Our route operators place small vendors in barber shops, arcades and take-aways, on a counter or a stand.
They ask us for a hand-driven gumball vending machine with the gum in full view.

1. It sells one 25.4 mm gumball for one US quarter (24.26 x 1.75 mm), in one movement of one hand, without electricity.
2. A child must manage it: 0.7 N m at most if it turns, 25 N if it is pushed. Refused customers wrench it: allow 4 N m, or 150 N.
3. With no coin, a smaller coin, a dollar coin or a plain washer it must give nothing. With no coin it stops within 30 degrees or 10 mm. Refused coins can be taken back by hand.
4. Never two balls for one coin, and no more than one paid movement in 50 without a ball.
5. It holds at least 250 balls, seen from all four sides, and the cash for one filling.
6. At most 185 mm wide, 220 mm deep with the outlet shut, and 500 mm high; at most 5 kg empty.
7. One fastening at the top gives access for filling and for cash. It must accept the operators' own screw-on locks, 1/4-20 thread, which need 6 mm of thread.
8. It bolts to existing stands: four 1/4 inch bolts on a 100 mm square, out of a thief's reach.
9. Indoors, among dust and sugar: 50 sales a day for ten years, wiped weekly. Clear parts must not haze. Whatever touches gum must suit food. The outlet closes by itself.
10. 20,000 a year, at a works cost of 35 dollars or less.
11. We have presses, aluminium and zinc casting, a machine shop, plastics moulding, sheet-metal folding, welding, paint and assembly. Suppliers nearby do wire and springs, extrusion, plating, heat treatment, glass, turned parts, rubber, labels and fasteners.

The designer's answer:

**What the brief loads**

1. Four cases size the machine: 4 N m on a handle locked by a refused coin; the same 4 N m against a jammed ball; the pull of the top fastening; and a full cabinet resting on whatever meters the balls. Loose and empty, the machine tips at 4.3 kg x 9.81 x 0.0835 m = 3.5 N m, so the bolts of need 8 are necessary.

**A window on four sides within 185 mm**

2. A glass globe loses on width. At 55% packing, 250 balls of 8.6 cm³ need 3.9 litres, a sphere 195 mm across inside. A square cabinet fits, with 149 mm between panes.
3. A moulded acrylic box would haze under ten years of wiping. I use four equal flat panes of toughened glass, 141 x 223 x 3 mm, which need no tool of ours. They stand in the grooves of four aluminium posts.
4. The posts end 0.8 mm above the glass, so the clamping load never reaches it.

**One fastening for gum and cash**

5. Corner screws would mean four fastenings. One 1/4-20 rod up the middle clamps lid, top frame, posts, hopper, body and base. Four M3 tie rods keep the cabinet together when the lid is off.
6. The rod engages 16 mm of the base's boss and stands 6.5 mm above the nut's seat. At 2.5 N m the nut pulls 2500 / (0.2 x 6.35) = 2000 N. The lid has a cross of deep ribs for this, and the nut must not be tightened further.
7. The cash tray is the base itself, 40 mm high, with the bolt holes inside it. Its floor area of about 210 cm² holds over 0.7 litres; 280 loose quarters need about 0.4.

**Turn or push**

8. Turning the metering wheel under a full cabinet takes up to an estimated 0.35 N m at the handle, or 2.2 J a sale. A push slide limited to 25 N would need 88 mm of stroke, which breaks the depth limit. So the handle turns, once for each ball.

**One ball, not two**

9. A horizontal wheel forms the hopper's moving floor. It has three pockets, 28 mm wide at the foot and 28.6 below a chamfered mouth. A ten-tooth pinion on the handle's stem drives 30 crown teeth under its rim: one turn moves it 120 degrees. Driven 1:1, the same wheel would ask for about 1 N m, over the limit.
10. The wheel is acetal, for food contact and low friction. A jam puts 4000 / 17.5 = 229 N on a crown tooth 3 mm thick and 8.7 mm wide at its root: 229 x 7 / 37.8 = 42 MPa, of about 65 at yield, but without the notch of its sharp root. The pinion's zinc tooth reaches 229 x 7 / 24.8 = 65 MPa of some 200.
11. A hood over the outlet keeps the bulk from following the ball. Four hanging coil springs sweep surplus balls back, and bend where a rigid scraper would crush them.
12. Balls arch over a smooth wheel. Three coil springs therefore ride on it, stand 25 mm above its top, and push the feet from under an arch.
13. The narrowest passage below the wheel is 31 mm. The chute falls at 30 degrees, then at 5 behind the flap, which hangs forward of its hinge and so falls shut.

**Telling a quarter from a washer**

14. A carrier disc takes the coin in a recess 24.46 mm wide, too narrow for a dollar coin. A spring-loaded coin dog drops its heel into a notch in the disc's rim and stops it after 10 degrees. A quarter's edge lifts the heel clear; a nickel, lying lower, does not.
15. A spring finger rides on the coin's face and drops into the hole of a washer. The ratchet's first tooth is 72 degrees long, so a refused turn can go back. The recess is open at the front, and a thumb slides the coin out.
16. After the sale the dog stops the empty carrier 10 degrees past home. The pawl, pressed by 7 N from a spring of 0.63 mm wire, drives it back down a ramp on the ratchet. Wire of 0.7 mm would press with 11 N and drive it home more surely, but bring the dry handle to 0.8 N m, over the limit. The pinion has 8 degrees of swing on the stem and about 3 in the mesh, so the loaded wheel stays put.
17. The stem is steel, 8.85 mm with flats 7 mm apart. Taken as a 7 mm bar with a 4 mm hole, 4 N m gives 66 MPa in shear, of some 140 at yield.

**Weight and money decide the metals**

18. The body is about 630 x 170 x 3 mm of wall, 320 cm³. Zinc would add some 1.3 kg to the 4.3 and break the 5 kg limit, so large castings are aluminium A380.
19. The plates and wheels of the coin mechanism are zinc, cast to shape. The cost aim rules out cutting ratchet and pinion from steel. It also leaves hidden castings unpainted.

**Making, at 20,000 a year**

- Body, hopper, lid: die-cast A380, painted; even walls, draft, openings along the pull. The body's spout needs a slide.
- Base, top frame, brush housing: die-cast A380, tumbled; ribs in place of thick walls.
- Front plate, handle, flap: die-cast zinc, chromed; parting off the show face, room for plating in the fits.
- Back plate, carrier, ratchet, pinion: die-cast zinc; bearing reamed, flatted holes broached.
- Stem: cold-formed steel, nickel-plated; the handle is cast round it.
- Wheel (acetal), coin guard (polypropylene): moulded; thin walls, teeth that draw along the axis.
- Posts: one extrusion, 6063-T6, sawn, polished and anodised.
- Coin dog, pawl: blanked 16MnCr5, case-hardened; webs wider than the sheet.
- Brush strips and washer finger: stamped stainless strip. Springs: coiled stainless wire.
- Bought: glass, threaded rods, nuts, screws, washers.

**Assembly**

1. Put handle and stem through the front plate. Add carrier, coin dog and spring, back plate, washer finger, ratchet, pawl with its spring, and pinion; then washers and screws. Oil with food-grade oil.
2. Screw the stirring springs to the wheel. Lay it in the hopper, screw on the brush housing, and add brush springs and strips.
3. Add tie rods, posts, glass, top frame and nuts.
4. Screw the rod into the base and lock it with the jam nut.
5. Lower the body over it; add guard and flap, then slide in the coin mechanism, which traps the flap's pivots.
6. Lower the head with a pocket over the outlet; fit lid and cap nut.

**Check against the brief**

1. One ball, one quarter, one turn, no electricity: met, except for the empty turns under 4.
2. Effort: not shown yet, even with the present stirring springs. An 11 N pawl spring would take 0.36 N m; the 7 N spring takes 0.36 x 7 / 11 = 0.23. With wheel 0.35 and dogs 0.09 that makes 0.67 N m, only 0.03 under the limit, too little for a sum of estimates. The dry effort, and whether the spring drives the handle home, are to be tested. Locked handle at 4 N m: stem and pinion hold by calculation; the crown teeth need a root radius, and a sum with its notch, before release; the rest of the path, above all the thin washer finger, is to be tested.
3. Refusal: stop at 10 degrees, met; small and dollar coins, met by geometry (a nickel reaches 3 mm less far out than a quarter, a dollar is 26.5 mm wide); washers to be tested. Coins can be taken back: met.
4. Two balls: none expected, to be tested. Empty turns: missed by estimate, about 7 in 100 if nobody shakes the machine, and a high arch can still stop it. Before release the wheel needs taller stirring springs that still fold under the hood; their length has to be found by trial, until empty turns stay within one in 50. They may add to the effort under 2, which must then be measured again. The model doesn't have them yet: it still has the shorter stirring springs.
5. Capacity: about 280 balls (149 x 149 x 200 mm at 55%, less the hood), met by estimate. Four-sided view and cash: met.
6. Size: 167 wide, 197 deep, 445.5 high; 4.3 kg. Met.
7. One fastening: met, with 6.5 mm of thread for locks up to 21.9 mm across. A wider lock sits on the lid's top and finds only 5 mm: the operators' lock sizes are still to be asked, and the rod set higher if need be. The price of the single fastening is that head and body must be lifted off for the cash, and the wheel is then reset by eye, since it has no timing mark. Wheel and hopper must get one, and whether the operators accept the lifting is an open question to them.
8. Bolts: met, with four 7 mm holes on a 100 mm square; put in from inside.
9. Outlet closes itself: met. Glass does not haze: met. Ten years' life, or 182,500 sales, among dust and sugar and with weekly wiping: to be tested. Food contact: to be proven for the bare castings, the chute's paint, the flap's chrome and the plated rods.
10. Cost: not costed, so the 35 dollars are not shown; parts and assembly have to be priced before release. Flat glass, one post section, cast-to-shape gears and bare hidden castings serve it.

Two more weak spots. At 2000 N the lid's sections reach an estimated 140 of 160 MPa, and the ends of its ribs may yield locally; they must be thickened and worked out again. With an 11 N pawl spring the handle would return home unaided up to a friction of about 0.24; with the 7 N spring the limit is lower and has yet to be calculated, so a dry or sticky mechanism needs oil.

design.py (build123d, millimetres) builds the pieces and their assembly, and ends with product, the parts list, where each made piece names the folder of its shop programs. Its other words: bodies: what moves as one, the first standing still; joins: how the copies of a body hold; joints: a tree, each at 0 in the pose drawn; after: joints that move first; loose: taken away before the rest moves; stops: copies that meet at the end of a range; couples: gears, screws, belts and cables; followers: pushed along until they touch; springs: their two ends; order: each copy with the way it comes from, and how far; show: about six seconds of the product at work; prop: only held or worked on; bends: pressed aside as the other moves; yearly: how many are made in a year; spec: the ratings, loads, sizes and flows of such a product. Part 1 of 2:

FILE: design.py
"""Gumball vendor: one coin frees one turn of the handle, which turns a three-pocket wheel by 120 degrees."""
from math import acos, asin, atan2, cos, degrees, pi, radians, sin, tan

from build123d import *


# The stack. Its pieces are drawn round the centre rod, at their heights above the counter.
FOOT, CORNER, LEAN, SEAM = 167, 13, 2, 170  # body: width at the counter, corner radius, lean of the walls, height
WALL, BODY_WALL, SHELF_R = 2.5, 3, 16  # the body's inner corners are thickened to SHELF_R and stand on the base
TRAY, TRAY_WALL, ANCHOR, BAY_W, BAY_BACK = 40, 1.8, 24, 45, -42  # the base's rim and boss, and its bay for the chute
FIXING_D, FIXING_PITCH = 7, 100  # for the four 1/4 inch bolts of a stand or counter
RIM, RIM_R, RIM_FOOT, RIM_WIDEST, DECK, RIM_TOP = 160.5, 11.5, 194, 198, 200.5, 204
RIB_AT, LUG_AT, MECH_NOTCH = 97, 95.25, 104  # under the hopper: ribs and lugs on the diagonals, room for the mechanism
POST_AT, POST_R, GLASS_AT = 68.5, 11, 76
GLASS_W, GLASS_H, GLASS_T, POST_TOP, FRAME_TOP = 141, 223, 3, 424.3, 432.5  # the posts stand 0.8 above the glass
TIE_AT, TIE_BLOCK, TIE_BOSS = 68.8, 7.8, 207
TIE_GRIP, TIE_LENGTH = 6, 230
TIES = [(x * TIE_AT, y * TIE_AT) for x in (-1, 1) for y in (-1, 1)]
LID, LID_R, LID_FOOT, LID_TOP, LID_BOSS, LID_BOSS_D, NUT_SEAT, NUT_SEAT_D = 165, 10, 422, 435, 401, 20, 433.5, 23
ROD, ROD_FOOT, ROD_TOP = 6.35, 8, 440  # 1/4-20 UNC, the thread of a vendor's top lock
JAM_NUT, CAP_THREAD, LID_RIBS = 4, 8.5, 411

# Chute and flap
SILL, PAD, PAD_FOOT_W, CHEEK = 74.5, 2, 86, 3  # the raised surround, and the spout's cheeks
CHUTE_W, CHUTE_FLARE, CHUTE_SLOPE, CHUTE_BACK = 34, 6, 30, -10
CUP_Y, CUP_Z, CUP_SLOPE, SPOUT_ROOT, SPOUT_END, SPOUT_FOOT = -86, 19, 5, -81.5, -114, 14
HINGE_Y, HINGE_Z, HINGE_BAR, HINGE_PIN = -83.5, 71.3, 6, 4
FLAP_TILT, FLAP_OUT, FLAP_DOWN, FLAP_T = 18, 11, 4, 2.5  # its top edge lies so far before and below the hinge
FLAP_TOP_W, FLAP_FOOT_W, FLAP_H, FLAP_NECK, FLAP_SWING = 70.5, 44, 58.5, 43, 85
NAME_PANEL = [(23, -24), (26, -12.5)]
GUARD_WALL, GUARD_PITCH, GUARD_FRONT, GUARD_FOOT, GUARD_TOP, GUARD_TAB = 1.8, 25, -77.5, 68.5, 167.2, 15

# Metering
BALL, POCKET, POCKET_AT, POCKETS, OUTLET, TUBE = 25.4, 28, 27, 3, 31, 35  # for a one-inch gumball
GUTTER, FLOOR, WHEEL_FOOT, WHEEL_TOP, WHEEL_DRAFT = 149, 170.5, 171, 197.4, 0.6
PIVOT_D, PIVOT_TOP, GEAR_WINDOW = 12.5, 194, (42, 24)
WELL_R, LEDGE, FLANGE_T, RING_R, RING_TOP, HOOD_R, HOOD_TOP = 69.5, 190, 2, 58, 200, 45, 230
HOUSING_SCREWS = [(-62, 0), (62, 0)]
STRIP_X, STRIP_Y, STRIP_L, STRIP_W, STRIP_T, STRIP_HOLE, STRIP_BORE, STRIP_PITCH = 25, -6.5, 31, 12, 1, 4.5, 4.5, 11
STRIPS = [(-STRIP_X, STRIP_Y), (STRIP_X, STRIP_Y)]
BRUSH_X, BRUSH_Y, BRUSH_GAP, BRUSH_PAD = 24, -5, 16, 5  # each pair stands over the pockets' track, and leaves the agitators a lane
BRUSHES = [Pos(x + side * BRUSH_GAP / 2, BRUSH_Y) * Rot(0, 0, turn) for x in (-BRUSH_X, BRUSH_X) for side, turn in ((-1, 0), (1, 60))]
BRUSH_R, BRUSH_WIRE, BRUSH_PITCH, BRUSH_TURNS, BRUSH_LEG = 3, 1.4, 1.5, 19, 5.5
AGITATOR_AT, AGITATOR_ANGLE, AGITATOR_BOSS, AGITATOR_PILOT = 39.3, 55, 6.5, 1.7  # from the axis and from a pocket; its screw's boss
AGITATOR_R, AGITATOR_WIRE, AGITATOR_PITCH, AGITATOR_TURNS, AGITATOR_LEG, AGITATOR_EYE = 1.8, 0.9, 1.3, 28, 6.5, 290
SLOT_W, SLOT_FLOOR, SLOT_WALL, SLOT_DRAFT = 4.8, WHEEL_TOP - 12, 1.8, 1  # the wheel's slots, in which the agitators stand
MODULE, TEETH, FLANK, ADDENDUM, DEDENDUM, BACKLASH, CROWN_W = 3.5, 10, 25, 3, 4, 1, 3
GEAR_R = MODULE * TEETH / 2
CROWN_R = GEAR_R * POCKETS

# The coin mechanism. Its pieces are drawn as seen from behind: z runs inward along the stem, from the body's outer face.
STEM_Z, PLATE_TOP, PLATE_FOOT, PLATE_TOP_W, PLATE_FOOT_W = 136.5, 57, -62, 122, 73
FACE, REAR, ENTRY_Z, BACK = -3.8, -1.3, 1.3, 3.2  # the front plate's two faces, the coin entry's floor, and the back plate's inner face
ENTRY_MOUTH, ENTRY_FLOOR, THUMB_NOTCH = [(17, 34), (21, 55.5)], [(15.5, 35.5), (17.5, 52)], [(6.5, 20.5), (10, 36.5)]
DOME_R, DOME_TOP = 13.5, -9.3
WING_L, WING_H, WING_REAR, WING_END, WING_FRONT = 55, 13.5, -9.5, -21, -28
PLATE_LAP, RAIL_FOOT, RAIL_TOP, RAMP_TOP, RAMP_FOOT, RAMP_PITCH, WING_WALL = 4, -60, 31, -36, -46, 14, 2.2
STEM, STEM_FLATS, FLATS_PLAY, JOURNAL, STEM_FOOT, GROOVE, GROOVE_Z = 8.85, 7, 0.04, 9, -24.5, 7.8, (-14, -12)
COIN, COIN_AT = 24.26, 22.5  # US quarter dollar, 1.75 thick
CARRIER_R, CARRIER_FRONT, CARRIER_BACK, HUB, CATCH_ANGLE, CATCH_DEPTH = 29, -1.1, 0.9, 14, 32, 1.5
RATCHET_Z, RATCHET_T, RATCHET_ROOT, RATCHET_R, RATCHET_STEP, HOME_R, FREE_TURN = 8.5, 4, 14.5, 17, 18, 18, 72
HOLLOW, HOLLOW_ANGLE, HOLLOW_FLOOR, HOLLOW_MOUTH = 1.1, 47.5, (6, 7), (13, 7.6)  # in the carrier's back, under the washer dog's toe
GEAR_HUB, GEAR_Z, GEAR_T, GEAR_SEAT, GEAR_SWING = 20.2, 24.2, 5, 26.7, 4  # the gear swings so many degrees each way on the flats
STEM_END = GEAR_SEAT + 0.4  # the end washer is clamped on the steel, and leaves the zinc wheels free of the screw's pull
PLATE_SCREWS, BOSS_TOP, CAP_TOP, BEARING_TOP = [(-39, -5), (39, -5), (-44, 41), (44, 41)], 9.7, 11.7, 8
BACK_FOOT, BACK_WING, BACK_EARS = -14, 28, [(51, 33), (51, 48), (23, 48), (20, 34.8)]
BED_Z, BED_W, BED_NECK, BED_TOP = 1.1, 36, 23, 34.3  # the back plate's bed, on which the coin slides, just before the entry's floor
LEAD_IN, LEAD_OUT = (5.3, 1.9), (2, 1)  # length and depth of the chamfers where bed and floor meet, so that a coin crosses both ways
DOG_ANGLE, DOG_PIVOT, DOG_FEELER, DOG_HEEL = 27.5, (-29, 28.5), (30.2, 1.2), (21.8, -1.8)
DOG_LIFT, DOG_STOP, DOG_T, DOG_PIN, DOG_HOLE = 18, 22, 3, 4, 4.3
PAWL_ANGLE, PAWL_ARM, PAWL_RISE, PAWL_T, PAWL_Z, PAWL_POST, PAWL_HOLE = -35, 20, 3, 1.5, 10, 7, 7.2
DOG_SEAT, SPRING_D, SPRING_WIRE, SPRING_COILS, SPRING_FITTED, SPRING_FREE = (10, 3.5), 3.7, 0.4, 9, 10.5, 13.5
PAWL_SEAT, PAWL_SPRING_D, PAWL_WIRE, PAWL_COILS, PAWL_FITTED, PAWL_FREE = (-16, 4.5), 5.5, 0.63, 8, 12, 16.5
FINGER_T, FINGER_W, FINGER_TIP, FINGER_HOLE, FINGER_HEEL, FINGER_KNEE, FINGER_R, FINGER_BEND = 0.5, 8, 4, 4.5, -5, 6.5, 2.5, 31
FINGER_ANKLE, FINGER_TOE, FINGER_WINDOW, WASHER_T, LOCK_T = 56, 1, 24, 1, 0.9


def slope(angle):
    return tan(radians(angle))


def body_width(z):
    return FOOT - 2 * z * slope(LEAN)


def chute_half(z):
    return CHUTE_W / 2 + (z - CUP_Z) * slope(CHUTE_FLARE)


def plate_half(y):
    return (PLATE_FOOT_W + (PLATE_TOP_W - PLATE_FOOT_W) * (y - PLATE_FOOT) / (PLATE_TOP - PLATE_FOOT)) / 2


MECH = Pos(0, -body_width(STEM_Z) / 2, STEM_Z) * Rot(-90 - LEAN, 0, 0) * Rot(0, 0, 180)
FLAP = Pos(0, HINGE_Y, HINGE_Z) * Rot(90 - FLAP_TILT, 0, 0)
DOG = Rot(0, 0, DOG_ANGLE) * Pos(*DOG_PIVOT)
PAWL = Rot(0, 0, PAWL_ANGLE) * Pos(PAWL_ARM, RATCHET_ROOT + PAWL_RISE)
FINGER_AT = Vector(PLATE_SCREWS[0])  # from this screw the washer dog lies along the coin's path
FINGER = Pos(FINGER_AT) * Rot(0, 0, degrees(atan2(FINGER_AT.Y, FINGER_AT.X) - acos(COIN_AT / FINGER_AT.length)) - 90)
FINGER_LEG = (CAP_TOP - CARRIER_BACK + HOLLOW - (2 * FINGER_R + FINGER_T) * (1 - cos(radians(FINGER_BEND)))) / sin(radians(FINGER_BEND))
CROWN_Z = (MECH * Pos(0, GEAR_R, GEAR_Z + GEAR_T / 2)).position.Z
POCKET_PLACES = [Rot(0, 0, 360 / POCKETS * k) * Pos(0, -POCKET_AT) for k in range(POCKETS)]
AGITATORS = [Rot(0, 0, AGITATOR_ANGLE + 360 / POCKETS * k) * Pos(0, -AGITATOR_AT) * Rot(0, 0, -90 - degrees(asin(AGITATOR_LEG / 2 / AGITATOR_AT))) for k in range(POCKETS)]
AGITATOR_SCREWS = [place * Pos(0, -AGITATOR_LEG) for place in AGITATORS]
CUP = Pos(0, CUP_Y, CUP_Z) * Rot(CUP_SLOPE, 0, 0) * Pos(0, 0, BALL / 2)
ROLL = -CUP.y_axis.direction  # a vended ball rolls this way, until it lies against the flap
BALL_AT = CUP.position + ROLL * (FLAP_OUT - FLAP_T - BALL / 2 - (FLAP.inverse() * CUP).position.Z) / ROLL.dot(FLAP.z_axis.direction)

# Tapped holes, each with its mouth, thread, depth, and whether it runs through
PITCH = {3: 0.5, 4: 0.7, ROD: 1.27}
BASE_TAPS = [((0, 0, ANCHOR), ROD, ANCHOR, True)]
HOPPER_TAPS = [((*p, TIE_BOSS), 3, 7, False) for p in TIES] + [((*p, LEDGE), 3, 7, True) for p in HOUSING_SCREWS]
HOUSING_TAPS = [((*p, HOOD_TOP), 4, BRUSH_PAD, True) for p in STRIPS]
PLATE_TAPS = [((*p, BOSS_TOP), 4, 9.1, False) for p in PLATE_SCREWS]
BACK_TAPS = [((PAWL.position.X, PAWL.position.Y, CAP_TOP), 4, CAP_TOP - BACK, True)]
STEM_TAPS = [((0, 0, STEM_END), 4, 10, False)]
CUT, COMMON, UP = Mode.SUBTRACT, Mode.INTERSECT, (Align.CENTER, Align.CENTER, Align.MIN)


# Features. Those with a draft start at level z, and narrow by it on their way to level `to`.
def pull(sketch, z, to, draft, mode=Mode.ADD):
    extrude(Pos(0, 0, z) * sketch.sketch, amount=to - z, dir=(0, 0, 1), taper=draft, mode=mode)


def block(w, d, r, z, to, draft, at=((0, 0),), mode=Mode.ADD):
    with BuildSketch() as sketch, Locations(*at):
        RectangleRounded(w, d, r)
    pull(sketch, z, to, draft, mode)


def boss(d, z, to, draft, at=((0, 0),), mode=Mode.ADD):
    with BuildSketch() as sketch, Locations(*at):
        Circle(d / 2)
    pull(sketch, z, to, draft, mode)


def flatted(play, z, to, draft, mode=Mode.ADD, swing=0):  # the stem's section, or the room in which it swings
    with BuildSketch() as sketch:
        for turn in {-swing, swing}:
            Rectangle(2 * STEM, STEM_FLATS + 2 * play, rotation=turn)
        Circle(STEM / 2 + play, mode=COMMON)
    pull(sketch, z, to, draft, mode)


def outline(corners, r=0):  # corners are (x, y), or (x, y, radius)
    with BuildLine() as line:
        FilletPolyline(*(p[:2] for p in corners), radius=[p[2] if len(p) > 2 else r for p in corners], close=True)
    make_face(line.edges())


def prism(corners, r, z, to, draft, mode=Mode.ADD):
    with BuildSketch() as sketch:
        outline(corners, r)
    pull(sketch, z, to, draft, mode)


def turned(corners, mode=Mode.ADD):
    with BuildSketch(Plane.XZ) as sketch:
        outline(corners)
    revolve(sketch.sketch, Axis.Z, mode=mode)


def across(plane, corners, half, mode=Mode.ADD):
    with BuildSketch(plane) as sketch:
        outline(corners)
    extrude(sketch.sketch, amount=half, both=True, mode=mode)


def blend(*levels, mode=Mode.ADD):  # levels are (z, corners, radius)
    faces = []
    for z, corners, r in levels:
        with BuildSketch(Plane.XY.offset(z)) as sketch:
            outline(corners, r)
        faces.append(sketch.sketch.face())
    loft(faces, ruled=True, mode=mode)


def ribs(*levels):  # a cross that carries the rod's pull outward; levels are (z, length, thickness)
    blend(*((z, both((long / 2, -t / 2), (long / 2, t / 2)), 0) for z, long, t in levels))
    blend(*((z, both((t / 2, -long / 2), (t / 2, long / 2)), 0) for z, long, t in levels))


def roots(piece, z, r):  # rounds the inside corners on level z
    fillet([e for e in piece.edges().filter_by(Plane.XY).filter_by_position(Axis.Z, z - 0.01, z + 0.01) if e.is_interior], r)


def tap(holes):
    for (x, y, z), d, depth, through in holes:
        boss(d, z, z - depth, 0, [(x, y)], CUT)
        if not through:
            boss(d - PITCH[d], z, z - depth - 1.5 * PITCH[d], 0, [(x, y)], CUT)


def both(*right):  # a symmetric outline from its right half
    return [*right, *((-x, *rest) for x, *rest in reversed(right))]


def square(w):
    return both((w / 2, -w / 2), (w / 2, w / 2))


def four(x, turn=0):
    return [Rot(0, 0, turn + 90 * k) * Pos(x, 0) for k in range(4)]


def make_base():  # the cash tray, deep enough for the coins of one filling; it anchors the rod, and is bolted down from inside
    w, r = FOOT - 2 * BODY_WALL - 0.6, CORNER - BODY_WALL
    half, bay = w / 2 - TRAY * slope(LEAN) - TRAY_WALL, BAY_W / 2 + TRAY_WALL
    with BuildPart() as base:
        blend(*((z, square(w - 2 * z * slope(LEAN)), r) for z in (0, TRAY)))
        prism(both((bay, BAY_BACK + TRAY_WALL), (bay, -half), (half, -half, r - TRAY_WALL), (half, half, r - TRAY_WALL)), 4, TRAY, WALL, 1.6, CUT)
        ribs((WALL, 2 * half, 3.8), (ANCHOR - 1, 2 * half, 2.4))
        boss(2 * ROD + 1.5, WALL, ANCHOR, 2)
        roots(base, WALL, 1)
        block(BAY_W, FOOT / 2, 2.2, TRAY, WALL, 1.6, [(0, BAY_BACK - FOOT / 4)], CUT)
        boss(FIXING_D + 0.3, WALL, 0, 3, square(FIXING_PITCH), CUT)
        tap(BASE_TAPS)
    return base.part


def body_room():
    with BuildPart() as room:
        for top, r in ((SEAM, SHELF_R), (TRAY, CORNER - BODY_WALL)):
            blend(*((z, square(body_width(z) - 2 * BODY_WALL), r) for z in (0, top)))
    return room.part


def trough(wall, front, top):  # the chute's passage, grown by wall: a ramp that runs out in a shallow cup
    low = CUP_Z - wall / cos(radians(CHUTE_SLOPE))
    with BuildPart() as room:
        blend(*((z, both((chute_half(z) + wall, front), (chute_half(z) + wall, CHUTE_BACK + wall + (z - SILL) * slope(3))), 0) for z in (0, top)))
        across(Plane.YZ, [(-FOOT, low - (FOOT + CUP_Y) * slope(CUP_SLOPE)), (CUP_Y, low, 15), (0, low - CUP_Y * slope(CHUTE_SLOPE)), (0, LID_TOP), (-FOOT, LID_TOP)], FOOT, COMMON)
        fillet([e for e in room.edges() if e.bounding_box().size.Y > 1 and abs(e.center().X) > 1 and e.bounding_box().max.Z < SILL - 1], 2 + wall)
    return room.part


def hinge_slots():  # the front plate shuts the flap's pivots in
    with BuildPart() as slots:
        block(2 * (chute_half(SILL) + CHEEK + 1), HINGE_PIN + 0.8, 0.5, SILL, HINGE_Z - HINGE_PIN / 2 - 0.1, 2, [(0, HINGE_Y)])
    return slots.part


def make_body():
    lip = (FLAP * Pos(0, -FLAP_DOWN - FLAP_H - 5, FLAP_OUT - FLAP_T)).position
    with BuildPart() as body:
        blend(*((z, square(body_width(z)), CORNER) for z in (0, SEAM)))
        blend(*((z, both((w / 2, -body_width(z) / 2 - PAD), (w / 2 + 1, -body_width(z) / 2 + 1)), 0) for z, w in ((0, PAD_FOOT_W), (SILL, PLATE_FOOT_W))))  # raised surround
        add(body_room(), mode=CUT)
        add(trough(WALL, SPOUT_ROOT, SILL))
        with BuildPart():  # the spout, whose cheeks end in the hinge ears
            with BuildSketch(Plane.XZ.offset(-SPOUT_ROOT)):
                outline(both(*((chute_half(z) + CHEEK, z) for z in (SPOUT_FOOT, SILL + 5))), 2)
            extrude(amount=SPOUT_ROOT - SPOUT_END, taper=1.2)
            across(Plane.YZ, [(lip.Y, lip.Z), (SPOUT_ROOT, lip.Z), (SPOUT_ROOT, SILL), (lip.Y + (SILL - lip.Z) * slope(FLAP_TILT), SILL, 3)], FOOT, COMMON)
        add(trough(0, SPOUT_END, SILL), mode=CUT)
        add(hinge_slots(), mode=CUT)
        across(Plane.XZ.offset(body_width(STEM_Z) / 2), both(*((plate_half(z - STEM_Z) - PLATE_LAP, z) for z in (SILL, SEAM))), 6, CUT)  # takes the coin mechanism
    return body.part


def gable(half, eaves):
    return [(-half, eaves), (half, eaves), (0, eaves + half * slope(GUARD_PITCH))]


def guard_room():
    half, front, rear = chute_half(SILL) + WALL + 0.6, GUARD_FRONT + GUARD_WALL + 0.3, CHUTE_BACK + WALL + 0.6
    with BuildPart() as room:
        block(2 * half, rear - 0.5 - front, 1, SILL, SILL + 15, 1, [(0, (front + rear - 0.5) / 2)])
        across(Plane.XZ, gable(half - 2, SILL), FOOT, COMMON)
        block(2 * half, FOOT / 2, 0.5, GUARD_FOOT, SILL, 1, [(0, rear - FOOT / 4)])
        boss(TUBE, SILL, GUARD_TOP, 1, POCKET_PLACES[:1])
        block(6, GUARD_WALL, 0.5, SILL + 8, SILL - 4, 0.6, [(x, CHUTE_BACK - 1.3) for x in (-GUARD_TAB, GUARD_TAB)], CUT)  # tabs inside the chute's rear wall
    return room.part


def make_coin_guard():  # a roof on the chute that sheds the coins, with a tube that leads the ball down
    half, rear = chute_half(SILL) + WALL + 0.8 + GUARD_WALL, CHUTE_BACK + WALL + 0.8 + GUARD_WALL
    with BuildPart() as guard:
        block(2 * half, rear - GUARD_FRONT, 2, GUARD_FOOT, SILL + 20, 1, [(0, (GUARD_FRONT + rear) / 2)])
        across(Plane.XZ, gable(half + 15, GUARD_FOOT - 0.5), FOOT, COMMON)
        boss(TUBE + 2 * GUARD_WALL, SILL + 1, GUARD_TOP, 1, POCKET_PLACES[:1])
        add(guard_room(), mode=CUT)
    return guard.part


def make_flap():
    rear, bar = FLAP_OUT - FLAP_T, HINGE_BAR / 2
    with BuildPart() as flap:
        prism(both((FLAP_FOOT_W / 2, -FLAP_DOWN - FLAP_H), (FLAP_TOP_W / 2, -FLAP_DOWN)), 2, rear, FLAP_OUT, 5)
        fillet(flap.faces().sort_by(Axis.Z)[-1].edges(), 0.7)
        prism(both(*NAME_PANEL), 0.6, FLAP_OUT, FLAP_OUT - 0.7, 10, CUT)
        across(Plane.YZ, [(-FLAP_DOWN - bar, rear), (0.3 - bar, -1), (-0.4, -0.5), (-FLAP_DOWN, rear)], FLAP_NECK / 2)
        Cylinder(bar, FLAP_NECK, rotation=(0, 90, 0))
        Cylinder(HINGE_PIN / 2, 2 * (chute_half(SILL) + CHEEK) - 1, rotation=(0, 90, 0))  # pivots
    return flap.part


def hopper_well():  # the wheel runs on the centre post, with its teeth down in a gutter
    pivot = PIVOT_D / 2
    with BuildPart() as well:
        turned([(0, DECK), (0, PIVOT_TOP), (pivot - 0.7, PIVOT_TOP), (pivot, WHEEL_FOOT), (pivot + 3, WHEEL_FOOT), (pivot + 3.5, FLOOR),
                (CROWN_R - 4, FLOOR, 2), (CROWN_R - 3.2, GUTTER, 1), (CROWN_R + 3, GUTTER, 1), (CROWN_R + 4.2, LEDGE, 1), (WELL_R - 0.5, LEDGE, 0.6), (WELL_R, DECK)])
        boss(OUTLET + 0.4, FLOOR, FLOOR - WALL, 4.5, POCKET_PLACES[:1])
    return well.part


def gear_window():
    with BuildPart() as window:
        block(*GEAR_WINDOW, 2, GUTTER - WALL, CROWN_Z + ADDENDUM + 2, 3, [(0, CROWN_W - CROWN_R)])
    return window.part

def make_hopper():
    w, under, lip = body_width(SEAM), FLOOR - WALL, 2 * GLASS_AT + GLASS_T + 0.8
    with BuildPart() as hopper:
        block(RIM, RIM, RIM_R, RIM_WIDEST, RIM_FOOT, 3)
        block(RIM, RIM, RIM_R, RIM_WIDEST, RIM_TOP, 2.5)
        fillet(hopper.faces().sort_by(Axis.Z)[0].edges(), 1.8)
        fillet(hopper.faces().sort_by(Axis.Z)[-1].edges(), 0.6)
        block(w + 0.2, w + 0.2, CORNER + 0.1, RIM_FOOT, SEAM, 1)  # skirt
        block(w - 2 * WALL, w - 2 * WALL, CORNER - WALL, SEAM, RIM_WIDEST, 1.8, mode=CUT)
        block(lip, lip, RIM_R - 3, RIM_TOP, DECK, 3, mode=CUT)
        block(2.4, 2 * TIE_AT, 0.5, DECK, DECK + 1.5, 5, four(GLASS_AT - GLASS_T / 2 - 1.6))  # beads inside the glass
        block(TIE_BLOCK, TIE_BLOCK, 1, DECK, TIE_BOSS, 2, TIES)  # they also locate the posts
        turned([(0, RIM_WIDEST), (0, under), (CROWN_R - 6.4, under, 1), (CROWN_R - 5.6, GUTTER - WALL, 2), (CROWN_R + 5.4, GUTTER - WALL, 2),
                (CROWN_R + 6.6, LEDGE - WALL, 1), (WELL_R + 1.7, LEDGE - WALL, 2), (WELL_R + 2.1, RIM_WIDEST)])
        roots(hopper, RIM_WIDEST, 0.6)
        boss(9, LEDGE - WALL, LEDGE - 7, 3, HOUSING_SCREWS)
        block(13, 4, 1, RIM_WIDEST, SEAM, 1.2, four(RIB_AT, 45))
        block(6.5, 2.8, 0.5, SEAM, SEAM - 4, 4, four(LUG_AT, 45))
        add(hopper_well(), mode=CUT)
        add(gear_window(), mode=CUT)
        boss(ROD + 2.4, under, PIVOT_TOP, 1.8, mode=CUT)
        block(MECH_NOTCH, 12, 1, SEAM, RIM_FOOT, 1.8, [(0, -w / 2 - 1.6)], CUT)
        tap(HOPPER_TAPS)
    return hopper.part


def wheel_room():
    with BuildPart() as room:
        boss(2 * CROWN_R - CROWN_W, CROWN_Z - ADDENDUM, WHEEL_TOP - WALL, WHEEL_DRAFT)
    return room.part


def agitator_slots(wall=0):  # their sides keep each agitator in its lane, and their depth gives it the length to fold back past a ball
    with BuildPart() as slots:
        with BuildSketch() as sketch, Locations(*(place * Pos(0, -AGITATOR_LEG / 2) for place in AGITATORS)):
            SlotCenterToCenter(AGITATOR_LEG, SLOT_W + 2 * wall, rotation=90)
        pull(sketch, SLOT_FLOOR - wall, WHEEL_TOP, -SLOT_DRAFT)
    return slots.part


def make_wheel():  # three pockets, and crown teeth under its rim
    gap = (pi * MODULE + BACKLASH) / 4
    with BuildPart() as space:
        across(Plane.XZ.offset(CROWN_R), both(*((gap - h * slope(FLANK), CROWN_Z + h) for h in (-DEDENDUM, DEDENDUM))), CROWN_W + 1)
    with BuildPart() as wheel:
        boss(2 * CROWN_R + CROWN_W, CROWN_Z - ADDENDUM, WHEEL_TOP, WHEEL_DRAFT)
        add(wheel_room(), mode=CUT)
        boss(POCKET + 4.4, WHEEL_TOP - WALL, WHEEL_FOOT, WHEEL_DRAFT, POCKET_PLACES)
        boss(PIVOT_D + 4.3, WHEEL_TOP - WALL, WHEEL_FOOT, WHEEL_DRAFT)
        add(agitator_slots(SLOT_WALL))
        boss(5, SLOT_FLOOR, SLOT_FLOOR - AGITATOR_BOSS, WHEEL_DRAFT, AGITATOR_SCREWS)
        roots(wheel, WHEEL_TOP - WALL, 0.8)
        add(agitator_slots(), mode=CUT)
        boss(AGITATOR_PILOT, SLOT_FLOOR, SLOT_FLOOR - AGITATOR_BOSS, 0.5, AGITATOR_SCREWS, CUT)
        boss(POCKET + 0.6, WHEEL_TOP, WHEEL_FOOT, WHEEL_DRAFT, POCKET_PLACES, CUT)
        boss(POCKET + 2.4, WHEEL_TOP, WHEEL_TOP - 1.5, 45, POCKET_PLACES, CUT)
        boss(PIVOT_D + 0.5, WHEEL_FOOT, WHEEL_TOP, 1.5, mode=CUT)
        with PolarLocations(0, TEETH * POCKETS):
            add(space.part, mode=CUT)
    return wheel.part


def coil(wire, r, pitch, turns, leg, eye=0):  # close coils that stand on a straight leg, which may end in an eye
    with BuildPart() as spring:
        with BuildLine(Plane.XY.offset(wire / 2)) as path:
            Helix(pitch, turns * pitch, r)
            Line((r, -leg), (r, 0))
            if eye:
                CenterArc((0, -leg), r, 0, -eye)
        with BuildSketch(Plane(path.wire() @ 0, z_dir=path.wire() % 0)):
            Circle(wire / 2)
        sweep(is_frenet=True)
    return spring.part


def make_agitator():  # stands in a slot of the wheel, and pushes the foot from under an arch of balls; a screw clamps its eye
    return coil(AGITATOR_WIRE, AGITATOR_R, AGITATOR_PITCH, AGITATOR_TURNS, AGITATOR_LEG, AGITATOR_EYE)


def housing_rear():  # the hood is open toward the back
    with BuildPart() as rear:
        across(Plane.YZ, [(2, RING_TOP), (RING_R, RING_TOP), (RING_R, HOOD_TOP + 2), (0, HOOD_TOP + 2)], RING_R)
    return rear.part


def housing_room():
    under = WHEEL_TOP + 0.3  # all that the wheel can rise out of mesh
    with BuildPart() as room:
        turned([(0, LEDGE), (RING_R - 1.7, LEDGE), (RING_R - 2.2, under, 1), (HOOD_R - 1.6, under), (HOOD_R - 2.6, HOOD_TOP - WALL, 1), (0, HOOD_TOP - WALL)])
    return room.part


def make_brush_housing():  # covers the outlet, and holds the wheel down
    with BuildPart() as housing:
        turned([(0, LEDGE), (WELL_R - 1.6, LEDGE), (WELL_R - 1.8, LEDGE + FLANGE_T), (RING_R + 0.3, LEDGE + FLANGE_T, 0.6), (RING_R, RING_TOP, 1),
                (HOOD_R, RING_TOP, 1), (HOOD_R - 0.8, HOOD_TOP, 0.6), (0, HOOD_TOP)])
        add(housing_room(), mode=CUT)
        block(1.8, 5, 0.5, HOOD_TOP, HOOD_TOP + 1.5, 5, [(x + side * (STRIP_L / 2 + 1.1), y + 3.7) for x, y in STRIPS for side in (-1, 1)])  # keep the strips from turning
        block(BRUSH_GAP + 11, 14, 4, HOOD_TOP - WALL, HOOD_TOP - BRUSH_PAD, 6, [(x, BRUSH_Y + 1) for x in (-BRUSH_X, BRUSH_X)])  # a ball on the wheel passes under these pads
        roots(housing, HOOD_TOP - WALL, 0.6)
        add(housing_rear(), mode=CUT)
        boss(ROD + 2, HOOD_TOP, HOOD_TOP - WALL, 5, mode=CUT)
        boss(2 * BRUSH_R + BRUSH_WIRE + 0.9, HOOD_TOP, HOOD_TOP - BRUSH_PAD, 3.5, BRUSHES, CUT)
        block(BRUSH_WIRE + 0.7, BRUSH_LEG + 0.8, 0.4, HOOD_TOP, HOOD_TOP - 0.95 * BRUSH_WIRE, 10, [place * Pos(-BRUSH_R, -BRUSH_LEG / 2) for place in BRUSHES], CUT)  # grooves
        boss(3.8, LEDGE + FLANGE_T, LEDGE, 5, HOUSING_SCREWS, CUT)
        tap(HOUSING_TAPS)
    return housing.part


def make_brush_strip():
    with BuildPart() as strip:
        block(STRIP_L, STRIP_W, 1, 0, STRIP_T, 0)
        boss(STRIP_BORE, 0, STRIP_T, 0, mode=CUT)
        boss(STRIP_HOLE, 0, STRIP_T, 0, [(-STRIP_PITCH, 0), (STRIP_PITCH, 0)], CUT)
    return strip.part


def make_brush_spring():  # hangs from the hood and sweeps surplus balls back; the strip traps its leg in a groove
    return coil(BRUSH_WIRE, BRUSH_R, BRUSH_PITCH, BRUSH_TURNS, BRUSH_LEG)


def make_post():  # drawn about the centre of its round face
    inner, outer = (GLASS_AT - POST_AT + side * (GLASS_T / 2 + 0.2) for side in (-1, 1))
    floor, back = GLASS_W / 2 - POST_AT + 0.5, inner - 1.5
    jaw = [(-1, POST_R), (-1, outer), (floor, outer), (floor, inner), (-1, inner), (-1, back)]
    with BuildPart() as post:
        prism([(POST_R, POST_R, POST_R), *jaw, (back, back), *((y, x) for x, y in reversed(jaw))], 0.4, 0, POST_TOP - RIM_TOP, 0)
    return post.part


def make_top_frame():  # ties the posts together and carries the lid
    w = 2 * (POST_AT + POST_R)
    with BuildPart() as frame:
        block(w, w, POST_R, POST_TOP, FRAME_TOP, 2)
        block(w - 4.6, w - 4.6, POST_R - 2.3, FRAME_TOP, POST_TOP + WALL, 4, mode=CUT)
        roots(frame, POST_TOP + WALL, 1)
        block(w - 20, w - 20, 25, POST_TOP + WALL, POST_TOP, 6, mode=CUT)
        block(TIE_BLOCK - 0.2, TIE_BLOCK - 0.2, 1, POST_TOP, POST_TOP - WALL, 4, TIES)
        boss(4, POST_TOP + WALL, POST_TOP - WALL, 4.5, TIES, CUT)
    return frame.part


def lid_room():
    with BuildPart() as room:
        block(LID - 4.2, LID - 4.2, LID_R - 2, LID_FOOT, FRAME_TOP, 3)
    return room.part


def make_lid():
    with BuildPart() as lid:
        block(LID, LID, LID_R, LID_FOOT, LID_TOP, 2)
        fillet(lid.faces().sort_by(Axis.Z)[-1].edges(), 1.5)
        add(lid_room(), mode=CUT)
        boss(LID_BOSS_D, FRAME_TOP, LID_BOSS, 1)
        boss(NUT_SEAT_D + 3, FRAME_TOP, NUT_SEAT - WALL, 30)
        ribs((FRAME_TOP, GLASS_W + 8, 3.6), (FRAME_TOP - 4, GLASS_W + 7.4, 3.3), (LID_RIBS, LID / 4, 2.3))
        roots(lid, FRAME_TOP, 0.6)
        boss(LID_BOSS_D - 2 * WALL, LID_BOSS, NUT_SEAT - WALL, 1.8, mode=CUT)  # cored out
        boss(NUT_SEAT_D, LID_TOP, NUT_SEAT, 20, mode=CUT)
        boss(ROD + 1.2, NUT_SEAT, NUT_SEAT - WALL, 6, mode=CUT)
    return lid.part


def coin_entry():
    foot, (run, drop) = ENTRY_FLOOR[0][1], LEAD_OUT
    with BuildPart() as entry:
        blend((FACE, both(*ENTRY_MOUTH), 1), (ENTRY_Z, both(*ENTRY_FLOOR), 0.6))
        across(Plane.YZ, [(foot, ENTRY_Z), (foot + run, ENTRY_Z), (foot + 0.1, ENTRY_Z + drop)], BED_NECK / 2)  # lets a refused coin out
        prism(both(*THUMB_NOTCH), 0.6, FACE, REAR, 5)
    return entry.part


def dome_room():
    hub = HUB / 2
    with BuildPart() as room:
        turned([(hub, REAR), (hub + 0.3, FACE - 2), (hub + 1.6, FACE - 2), (DOME_R - 3, FACE + 0.5), (DOME_R - 2.6, REAR)])
    return room.part


def spring_nook(seat, d, length, z, to):  # holds the far end of a lever's spring
    block(d + 5, 5.2, 0.8, z, to, 1.5, [seat * Pos(0, length - 0.2)])
    block(d + 0.7, 6, 0.4, to, z, 1.5, [seat * Pos(0, length - 2.9)], CUT)


def make_front_plate():
    (low_x, low_y), (top_x, top_y) = ENTRY_FLOOR
    with BuildPart() as plate:
        prism(both((PLATE_FOOT_W / 2, PLATE_FOOT), (PLATE_TOP_W / 2, PLATE_TOP)), 2, REAR, FACE, 5)
        fillet(plate.faces().sort_by(Axis.Z)[0].edges(), 0.7)
        with BuildSketch(Plane.XZ):  # the dome round the stem
            with BuildLine():
                Polyline((HUB / 2, DOME_TOP), (0, DOME_TOP), (0, FACE), (DOME_R, FACE))
                RadiusArc((DOME_R, FACE), (HUB / 2, DOME_TOP), 10)
            make_face()
        revolve(axis=Axis.Z)
        add(dome_room(), mode=CUT)
        # One pair of rails lies on the body's wall; the other runs in its opening and stands on the sill
        for outer, inner, foot, to in ((0.6, PLATE_LAP + 2, RAIL_FOOT, -0.3), (PLATE_LAP + 0.25, PLATE_LAP + 2.4, PLATE_FOOT, BACK)):
            rail = [(plate_half(y) - inset, y) for y, inset in ((foot, outer), (RAIL_TOP, outer), (RAIL_TOP, inner), (foot, inner))]
            prism(both(*rail)[:4], 0.6, REAR, to, 3)
            prism(both(*rail)[4:], 0.6, REAR, to, 3)
        prism(both((low_x + 3.3, low_y + 0.1), (top_x + 4.2, top_y + 3)), 1.5, REAR, ENTRY_Z + 1.8, 3)
        add(coin_entry(), mode=CUT)
        for x in (k * RAMP_PITCH for k in range(-2, 3)):  # ramps that tip the falling coin into the body
            blend(*((z, [(x + u, y) for u, y in both((half, foot), (half, top))], 0)
                    for z, half, foot, top in ((REAR, 1.2, RAMP_FOOT, RAMP_TOP), (BACK + 0.8, 0.8, RAMP_FOOT + 0.4, RAMP_FOOT + 2))))
        boss(8.4, REAR, BOSS_TOP, 1.5, PLATE_SCREWS)
        boss(DOG_PIN, REAR, BACK + 2, 1, [DOG])
        spring_nook(DOG * Pos(*DOG_SEAT), SPRING_D, SPRING_FITTED, REAR, BACK)
        boss(JOURNAL, REAR, DOME_TOP, 0, mode=CUT)
        tap(PLATE_TAPS)
    return plate.part


def wing(wall):  # the grip, or with a wall the hollow in it
    end = WING_END + wall
    with BuildPart() as grip:
        block(WING_L - 2 * wall, WING_H - 2 * wall, 3.5 - wall, WING_REAR, WING_FRONT - 1, 2)
        with BuildSketch(Plane.XZ):
            with BuildLine():
                ThreePointArc((-WING_L / 2, end), (0, WING_FRONT + wall), (WING_L / 2, end))
                Polyline((WING_L / 2, end), (WING_L / 2 + 1, 0), (-WING_L / 2 - 1, 0), (-WING_L / 2, end))
            make_face()
        extrude(amount=WING_H, both=True, mode=COMMON)
    return grip.part


def make_handle():
    with BuildPart() as handle:
        add(wing(0))
        fillet(handle.faces().sort_by(Axis.Z)[0].edges(), 1.2)
        add(wing(WING_WALL), mode=CUT)  # cored out from behind
        block(STEM + 5.5, WING_H - WALL, 1, WING_FRONT + 1.5, WING_REAR, 2)
        add(make_stem(), mode=CUT)
    return handle.part


def make_stem():  # its knurled and grooved end is cast into the handle; its flats drive carrier, ratchet and gear
    with BuildPart() as stem:
        boss(STEM, STEM_FOOT, GROOVE_Z[0], 0)  # the knurl is drawn plain
        boss(GROOVE, *GROOVE_Z, 0)
        boss(STEM, GROOVE_Z[1], CARRIER_FRONT, 0)
        flatted(0, CARRIER_FRONT, STEM_END, 0)
        tap(STEM_TAPS)
    return stem.part


def toe_hollow():  # from home to the stop the washer dog lies here almost slack, so that it hardly brakes the handle's return
    with BuildPart() as hollow:
        blend(*((z, both((long / 2, -w / 2), (long / 2, w / 2)), 0) for z, (long, w) in ((CARRIER_BACK - HOLLOW, HOLLOW_FLOOR), (CARRIER_BACK, HOLLOW_MOUTH))))
    return hollow.part


def make_coin_carrier():  # its recess is open on both faces: a thumb takes a refused coin back, and a good one drops out below
    recess = COIN + 0.2
    with BuildPart() as carrier:
        with BuildSketch() as sketch:
            Circle(CARRIER_R)
            with Locations((0, COIN_AT + recess / 2)):
                SlotCenterToCenter(recess, recess, rotation=90, mode=CUT)
            with Locations(Rot(0, 0, CATCH_ANGLE) * Pos(0, CARRIER_R - CATCH_DEPTH)):  # without a coin, this notch meets the dog's heel after 10 degrees
                Rectangle(CARRIER_R, CARRIER_R, align=(Align.MAX, Align.MIN), mode=CUT)
        pull(sketch, CARRIER_FRONT, CARRIER_BACK, 1.5)
        boss(HUB - 0.2, CARRIER_BACK, RATCHET_Z, 1)
        roots(carrier, CARRIER_BACK, 0.3)
        blend(*((z, [(recess / 3, COIN_AT - drop), (recess / 2 + run, COIN_AT - drop), (recess / 2 + run, COIN_AT), (recess / 3, COIN_AT)], 0)
                for z, run, drop in ((CARRIER_BACK - 0.7, 0.3, 7.5), (CARRIER_BACK, 4, 10))), mode=CUT)  # a ramp that lifts the washer dog off the coin
        add(Rot(0, 0, HOLLOW_ANGLE) * Pos(0, COIN_AT) * toe_hollow(), mode=CUT)
        flatted(FLATS_PLAY, CARRIER_FRONT, RATCHET_Z, 0, CUT)
    return carrier.part


def coin_bed(inset, z, to, mode=Mode.ADD):  # keeps the coin in the carrier, close behind the thumb notch
    block(BED_W - 2 * inset, -2 * (BACK_FOOT + 0.5 + inset), 11 - inset, z, to, 4, mode=mode)
    block(BED_NECK - 2 * inset, BED_TOP - 2 * inset, 1.5, z, to, 4, [(0, BED_TOP / 2)], mode)


def back_windows():
    with BuildPart() as windows:
        block(16, FINGER_TIP + 3.5, 1, BACK + WALL, BACK, 4, [FINGER * Pos(FINGER_WINDOW, 0)])  # for the washer dog
        block(9, 3.6, 1.6, BED_Z + WALL, BED_Z, 5, [Pos(0, COIN_AT) * Rot(0, 0, -50)])  # the slot behind the thumb notch
    return windows.part


def make_back_plate():  # shuts the carrier in; its wings lie behind the body's wall
    top, (run, drop) = BACK + WALL, LEAD_IN
    with BuildPart() as plate:
        prism(both((plate_half(BACK_FOOT), BACK_FOOT), (plate_half(BACK_WING), BACK_WING), *BACK_EARS), 1.5, BACK, top, 4)
        boss(12.6, top, CAP_TOP, 3, PLATE_SCREWS)
        boss(PAWL_POST + 3, top, PAWL_Z, 3, [PAWL])
        boss(PAWL_POST, PAWL_Z, CAP_TOP, 1, [PAWL])
        roots(plate, top, 0.5)
        coin_bed(0, BACK, BED_Z)
        coin_bed(2.3, top, BED_Z + WALL, CUT)
        across(Plane.YZ, [(BED_TOP - run, BED_Z), (BED_TOP, BED_Z), (BED_TOP, BED_Z + drop)], BED_NECK / 2, CUT)  # lets the coin in at a slant
        boss(HUB + 2 * WALL, BED_Z + WALL, BEARING_TOP, 4)
        boss(DOG_PIN + 5, BACK, REAR + DOG_T + 0.2, 4, [DOG])
        spring_nook(PAWL * Pos(*PAWL_SEAT), PAWL_SPRING_D, PAWL_FITTED, top, PAWL_Z + 4)
        boss(8.8, BACK, BOSS_TOP, 2.5, PLATE_SCREWS, CUT)
        boss(4.8, BOSS_TOP, CAP_TOP, 4, PLATE_SCREWS, CUT)
        boss(DOG_PIN + 0.6, REAR + DOG_T, top, 3, [DOG], CUT)
        add(back_windows(), mode=CUT)
        boss(HUB, BED_Z, BEARING_TOP, 0, mode=CUT)
        tap(BACK_TAPS)
    return plate.part

def dog_outline():
    (x, y), (toe_x, toe_y), (heel_x, heel_y) = DOG_SEAT, DOG_FEELER, DOG_HEEL
    half, eye = SPRING_D / 2 + 0.4, DOG_HOLE / 2 + DOG_T + 0.15
    return [(toe_x, toe_y, 0.7), (toe_x - 2.5, eye, 2), (x + half, eye, 0.8), (x + half, y, 0.6), (x - half, y, 0.6), (x - half, eye, 0.8), (-eye, eye, 5), (-eye, -eye, 5),
            (2.5, -eye, 5), (7, -1, 4), (16, -0.4, 4), (heel_x, heel_y, 0.6), (heel_x - 0.8, toe_y, 0.6)]


def make_coin_dog():  # a latch: the edge of a quarter lifts its feeler, and so its heel out of the carrier's notch; a smaller coin doesn't
    with BuildPart() as dog:
        prism(dog_outline(), 0, 0, DOG_T, 0)
        boss(DOG_HOLE, 0, DOG_T, 0, mode=CUT)
    return dog.part


def pawl_outline():
    (x, y), half, tang, eye = PAWL_SEAT, 1.3, 6, 6
    return [(-PAWL_ARM - 0.3, -PAWL_RISE - 0.95, 0.5), (3.6 - PAWL_ARM, 1.3, 1), (-8, -1, 3), (-3.5, -eye, 5), (eye, -eye, 5.5), (eye, eye, 5.5), (-3.5, eye, 5),
            (x + 5, y, 2), (x + half, y, 0.3), (x + half, y + tang, 0.8), (x - half, y + tang, 0.8), (x - half, y, 0.3), (-PAWL_ARM, y, 1)]


def make_pawl():  # bars turning back, and presses the handle home; its spring is threaded on the tang
    with BuildPart() as pawl:
        prism(pawl_outline(), 0, 0, PAWL_T, 0)
        boss(PAWL_HOLE, 0, PAWL_T, 0, mode=CUT)
    return pawl.part


def make_washer_dog():  # a spring finger: its upturned toe rides over a coin's relief, but butts into the hole of a washer
    half, knee = FINGER_W / 2, Axis((FINGER_KNEE, 0, -FINGER_R), (0, 1, 0))
    leg = Plane(Pos(knee.position) * Rot(0, FINGER_BEND, 0) * Pos(0, 0, FINGER_R))
    with BuildPart() as finger:
        prism([(FINGER_HEEL, -half, 2), (FINGER_KNEE, -half), (FINGER_KNEE, half), (FINGER_HEEL, half, 2)], 0, 0, FINGER_T, 0)
        revolve(finger.faces().sort_by(Axis.X)[-1], knee, FINGER_BEND)
        with BuildSketch(leg):
            outline([(0, -half), (FINGER_LEG, -FINGER_TIP / 2), (FINGER_LEG, FINGER_TIP / 2), (0, half)])
        extrude(amount=FINGER_T)
        revolve(finger.faces().sort_by(Axis.X)[-1], Axis(leg.from_local_coords((FINGER_LEG, 0, FINGER_T + FINGER_R)), (0, -1, 0)), FINGER_ANKLE)
        extrude(finger.faces().sort_by(Axis.X)[-1], FINGER_TOE)
        boss(FINGER_HOLE, 0, FINGER_T, 0, mode=CUT)
    return finger.part


def make_ratchet():  # its hub spaces the gear
    def at(r, turn):
        return Vector(0, r).rotate(Axis.Z, PAWL_ANGLE - turn + 2)
    low = RATCHET_ROOT - 0.3
    teeth = [p for k in range(180, FREE_TURN, -RATCHET_STEP) for p in (at(low, k), at(RATCHET_R, k), at(RATCHET_R, k - 2))]
    # The first tooth is long, so that a refused turn can go back. The coin dog stops it half way up this tooth's ramp, down which the pawl drives it home
    teeth += [at(low, FREE_TURN), at(HOME_R + 6, FREE_TURN), at(HOME_R + 6, 30), at(low + 2, 9), at(low, 2)]
    with BuildPart() as ratchet:
        with BuildSketch() as sketch:
            Polygon(*(p.rotate(Axis.Z, half) for half in (0, 180) for p in teeth), align=None)  # both halves alike: it fits the flats either way round
            Circle(HOME_R, mode=COMMON)
            Circle(RATCHET_ROOT)
        pull(sketch, RATCHET_Z, RATCHET_Z + RATCHET_T, 1.5)
        boss(HUB, RATCHET_Z + RATCHET_T, GEAR_HUB, 1.5)
        roots(ratchet, RATCHET_Z + RATCHET_T, 1)
        flatted(FLATS_PLAY, RATCHET_Z, GEAR_HUB, 0, CUT)
    return ratchet.part


def make_drive_gear():  # an involute pinion that reaches up to the wheel's crown teeth
    def flank(r):
        pressure = acos(base / r)
        turn = pi / 2 / TEETH - BACKLASH / 4 / GEAR_R + slope(FLANK) - radians(FLANK) - tan(pressure) + pressure
        return r * sin(turn), r * cos(turn)
    base, root = GEAR_R * cos(radians(FLANK)), GEAR_R - DEDENDUM
    foot, tip = flank(base), flank(GEAR_R + ADDENDUM)
    with BuildSketch() as tooth:
        with BuildLine():
            Polyline((0, root - 1), (foot[0], root - 1), foot)
            ThreePointArc(foot, flank(GEAR_R + 0.5), tip)
            Line(tip, (0, tip[1]))
            mirror(about=Plane.YZ)
        make_face()
    with BuildPart() as gear:
        with BuildSketch(mode=Mode.PRIVATE) as sketch:
            Circle(root)
            with PolarLocations(0, TEETH):
                add(tooth.sketch)
        pull(sketch, GEAR_Z, GEAR_Z + GEAR_T, 1.3)
        boss(HUB + 1, GEAR_Z + GEAR_T, GEAR_SEAT, 6, mode=CUT)  # room for the washer
        roots(gear, GEAR_SEAT, 0.6)
        boss(HUB + 3, GEAR_Z, GEAR_HUB, 15)
        roots(gear, GEAR_Z, 1)
        flatted(FLATS_PLAY, GEAR_HUB, GEAR_SEAT, 0, CUT, GEAR_SWING)  # lost motion: the handle goes back home without the loaded wheel
    return gear.part


def make_round(d, length, bore=0):
    with BuildPart() as piece:
        boss(d, 0, length, 0)
        if bore:
            boss(bore, 0, length, 0, mode=CUT)
    return piece.part


def make_screw(d, length, head, high, slotted=False):
    with BuildPart() as screw:
        Cylinder(head / 2, high, align=UP)
        fillet(screw.edges().sort_by(Axis.Z)[-1], 0.55 * high)
        boss(d, 0, -length, 0)
        with Locations(*(Pos(0, 0, high) * Rot(0, 0, a) for a in ((70,) if slotted else (0, 90)))):
            Box(head + 1 if slotted else d, d / 4, high, mode=CUT)
    return screw.part


def make_nut(d, flats, high, dome=0):
    with BuildPart() as nut:
        with BuildSketch():
            RegularPolygon(flats / 2, 6, major_radius=False)
        extrude(amount=high)
        turned([(0, 0), (flats / 2, 0), (0.6 * flats, 0.06 * flats), (0.6 * flats, high - 0.06 * flats), (flats / 2, high), (0, high)], COMMON)
        if dome:
            Cylinder(0.44 * flats, dome, align=UP)
            fillet(nut.edges().sort_by(Axis.Z)[-1], 0.4 * flats)
        boss(d, 0, CAP_THREAD if dome else high, 0, mode=CUT)
    return nut.part


def make_panel():
    with BuildPart() as panel:
        Box(GLASS_T, GLASS_W, GLASS_H, align=UP)
    return panel.part


DOG_SPRING = MECH * DOG * Pos(*DOG_SEAT, REAR + SPRING_D / 2 + 0.1) * Rot(-90, 0, 0)
PAWL_SPRING = MECH * PAWL * Pos(*PAWL_SEAT, PAWL_Z + PAWL_T / 2) * Rot(-90, 0, 0)
SCREW_SEATS = [*(MECH * Pos(*p, CAP_TOP + FINGER_T * (k == 0)) for k, p in enumerate(PLATE_SCREWS)),  # the first also clamps the washer dog
               MECH * PAWL * Pos(0, 0, CAP_TOP), MECH * Pos(0, 0, STEM_END)]

if __name__ == "__main__":
    post, panel, strip, brush, agitator = make_post(), make_panel(), make_brush_strip(), make_brush_spring(), make_agitator()
    tie_rod, tie_nut = make_round(3, -TIE_LENGTH), make_nut(3, 5.5, 2.4)
    m3, m4, truss, tapping = make_screw(3, 8, 5.6, 2.4), make_screw(4, 10, 8, 3.1), make_screw(4, 6, 9.4, 2.5, slotted=True), make_screw(2.2, 6.5, 4.2, 1.8)
    washer, lock_washer = make_round(12, WASHER_T, 4.3), make_round(7.6, LOCK_T, 4.6)
    assembly = Compound(children=[
        make_base(),  # Base-1
        make_body(),  # Body-1
        make_coin_guard(),  # Coin guard-1
        FLAP * make_flap(),  # Flap-1
        make_hopper(),  # Hopper-1
        make_wheel(),  # Dispensing wheel-1
        *[place * Pos(0, 0, SLOT_FLOOR) * agitator for place in AGITATORS],  # Agitator spring
        *[place * Pos(0, 0, SLOT_FLOOR + AGITATOR_WIRE) * tapping for place in AGITATOR_SCREWS],  # Agitator screw
        make_brush_housing(),  # Brush housing-1
        *[Pos(*p, LEDGE + FLANGE_T) * m3 for p in HOUSING_SCREWS],  # Housing screw
        *[place * Pos(0, 0, HOOD_TOP) * Rot(0, 180, 0) * brush for place in BRUSHES],  # Brush spring
        *[Pos(*p, HOOD_TOP) * strip for p in STRIPS],  # Brush strip
        *[Pos(*p, HOOD_TOP + STRIP_T) * truss for p in STRIPS],  # Strip screw
        *[place * Pos(POST_AT, POST_AT, RIM_TOP) * post for place in four(0)],  # Corner post
        *[place * Pos(0, 0, DECK) * panel for place in four(GLASS_AT)],  # Glass panel
        *[Pos(*p, TIE_BOSS - TIE_GRIP + TIE_LENGTH) * tie_rod for p in TIES],  # Tie rod
        make_top_frame(),  # Top frame-1
        *[Pos(*p, POST_TOP + WALL) * tie_nut for p in TIES],  # Tie nut
        make_lid(),  # Lid-1
        Pos(0, 0, ROD_FOOT) * make_round(ROD, ROD_TOP - ROD_FOOT),  # Centre rod-1
        Pos(0, 0, ANCHOR) * make_nut(ROD, 11.1, JAM_NUT),  # Jam nut-1
        Pos(0, 0, NUT_SEAT) * make_nut(ROD, 11.1, 5.5, dome=12),  # Cap nut-1
        MECH * make_front_plate(),  # Front plate-1
        MECH * make_handle(),  # Handle-1
        MECH * make_stem(),  # Stem-1
        MECH * make_coin_carrier(),  # Coin carrier-1
        MECH * make_back_plate(),  # Back plate-1
        MECH * DOG * Pos(0, 0, REAR) * make_coin_dog(),  # Coin dog-1
        MECH * FINGER * Pos(0, 0, CAP_TOP) * make_washer_dog(),  # Washer dog-1
        MECH * PAWL * Pos(0, 0, PAWL_Z) * make_pawl(),  # Pawl-1
        DOG_SPRING * make_round(SPRING_D, SPRING_FITTED, SPRING_D - 2 * SPRING_WIRE),  # Lever spring-1
        PAWL_SPRING * make_round(PAWL_SPRING_D, PAWL_FITTED, PAWL_SPRING_D - 2 * PAWL_WIRE),  # Pawl spring-1
        MECH * make_ratchet(),  # Ratchet wheel-1
        MECH * make_drive_gear(),  # Drive gear-1
        *[place * washer for place in SCREW_SEATS],  # Large washer
        *[place * Pos(0, 0, WASHER_T) * lock_washer for place in SCREW_SEATS],  # Lock washer
        *[place * Pos(0, 0, WASHER_T + LOCK_T) * m4 for place in SCREW_SEATS],  # Mechanism screw
        Pos(BALL_AT) * Sphere(BALL / 2),  # Gumball-1
    ])


def made(folder, material, finish, **more):
    return {"folder": folder, "material": material, "finish": finish, **more}


def thread(male, d, x, y, z, to):
    return {"male": male, "d": d, "pitch": PITCH[d], "from": [x, y, z], "to": [x, y, to]}


def threads(holes):
    return [thread(False, d, *at, at[2] - depth) for at, d, depth, _ in holes]


def fastener(name, finish, male, d, length, material="steel"):
    return {"bought": name, "material": material, "finish": finish, "threads": [thread(male, d, 0, 0, 0, length)]}


def put(name, way, travel, count=0):
    return {"put": [f"{name}-{k + 1}" for k in range(count)] or [name], "from": list(way), "travel": travel}


def hinge(name, place, axis, **more):
    return {"name": name, "type": "hinge", "on": "frame", "moves": name, "at": list(place.position), "axis": list(axis), **more}


A380, YELLOW = "aluminium A380", "#f5e03c paint"
ABOVE, INWARD, OUTWARD = (0, 0, 1), MECH.z_axis.direction, -MECH.z_axis.direction
product = {
    "name": "Gumball vending machine",
    "yearly": 20000,
    "pieces": {
        "Base": made("base", A380, "aluminium", threads=threads(BASE_TAPS)),
        "Body": made("body", A380, YELLOW),
        "Coin guard": made("coin_guard", "PP", "grey plastic"),
        "Flap": made("flap", "zinc", "chrome"),
        "Hopper": made("hopper", A380, YELLOW, inside="aluminium", threads=threads(HOPPER_TAPS)),
        "Dispensing wheel": made("wheel", "acetal (POM)", "grey plastic"),
        "Agitator spring": made("agitator", "stainless spring steel 301", "stainless steel", flexible=True),
        "Brush housing": made("brush_housing", A380, "aluminium"),
        "Brush spring": made("brush_spring", "stainless spring steel 301", "stainless steel", flexible=True),
        "Brush strip": made("brush_strip", "stainless steel 304", "stainless steel"),
        "Corner post": made("post", "aluminium 6063-T6", "polished aluminium"),
        "Top frame": made("top_frame", A380, "aluminium"),
        "Lid": made("lid", A380, YELLOW, inside="aluminium"),
        "Front plate": made("front_plate", "zinc", "chrome"),
        "Handle": made("handle", "zinc", "chrome"),
        "Stem": made("stem", "cold-heading steel C10C", "nickel"),
        "Coin carrier": made("coin_carrier", "zinc", "zinc"),
        "Back plate": made("back_plate", "zinc", "zinc"),
        "Coin dog": made("coin_dog", "case-hardening steel 16MnCr5", "blackened steel"),
        "Washer dog": made("washer_dog", "stainless spring steel 301", "stainless steel", flexible=True),
        "Pawl": made("pawl", "case-hardening steel 16MnCr5", "blackened steel"),
        "Lever spring": made("lever_spring", "stainless steel 304", "stainless steel"),
        "Pawl spring": made("pawl_spring", "stainless steel 304", "stainless steel"),
        "Ratchet wheel": made("ratchet", "zinc", "zinc"),
        "Drive gear": made("drive_gear", "zinc", "zinc"),
        "Glass panel": {"bought": f"toughened glass {GLASS_W} x {GLASS_H} x {GLASS_T}, edges ground to 0.3", "material": "glass", "finish": "clear"},
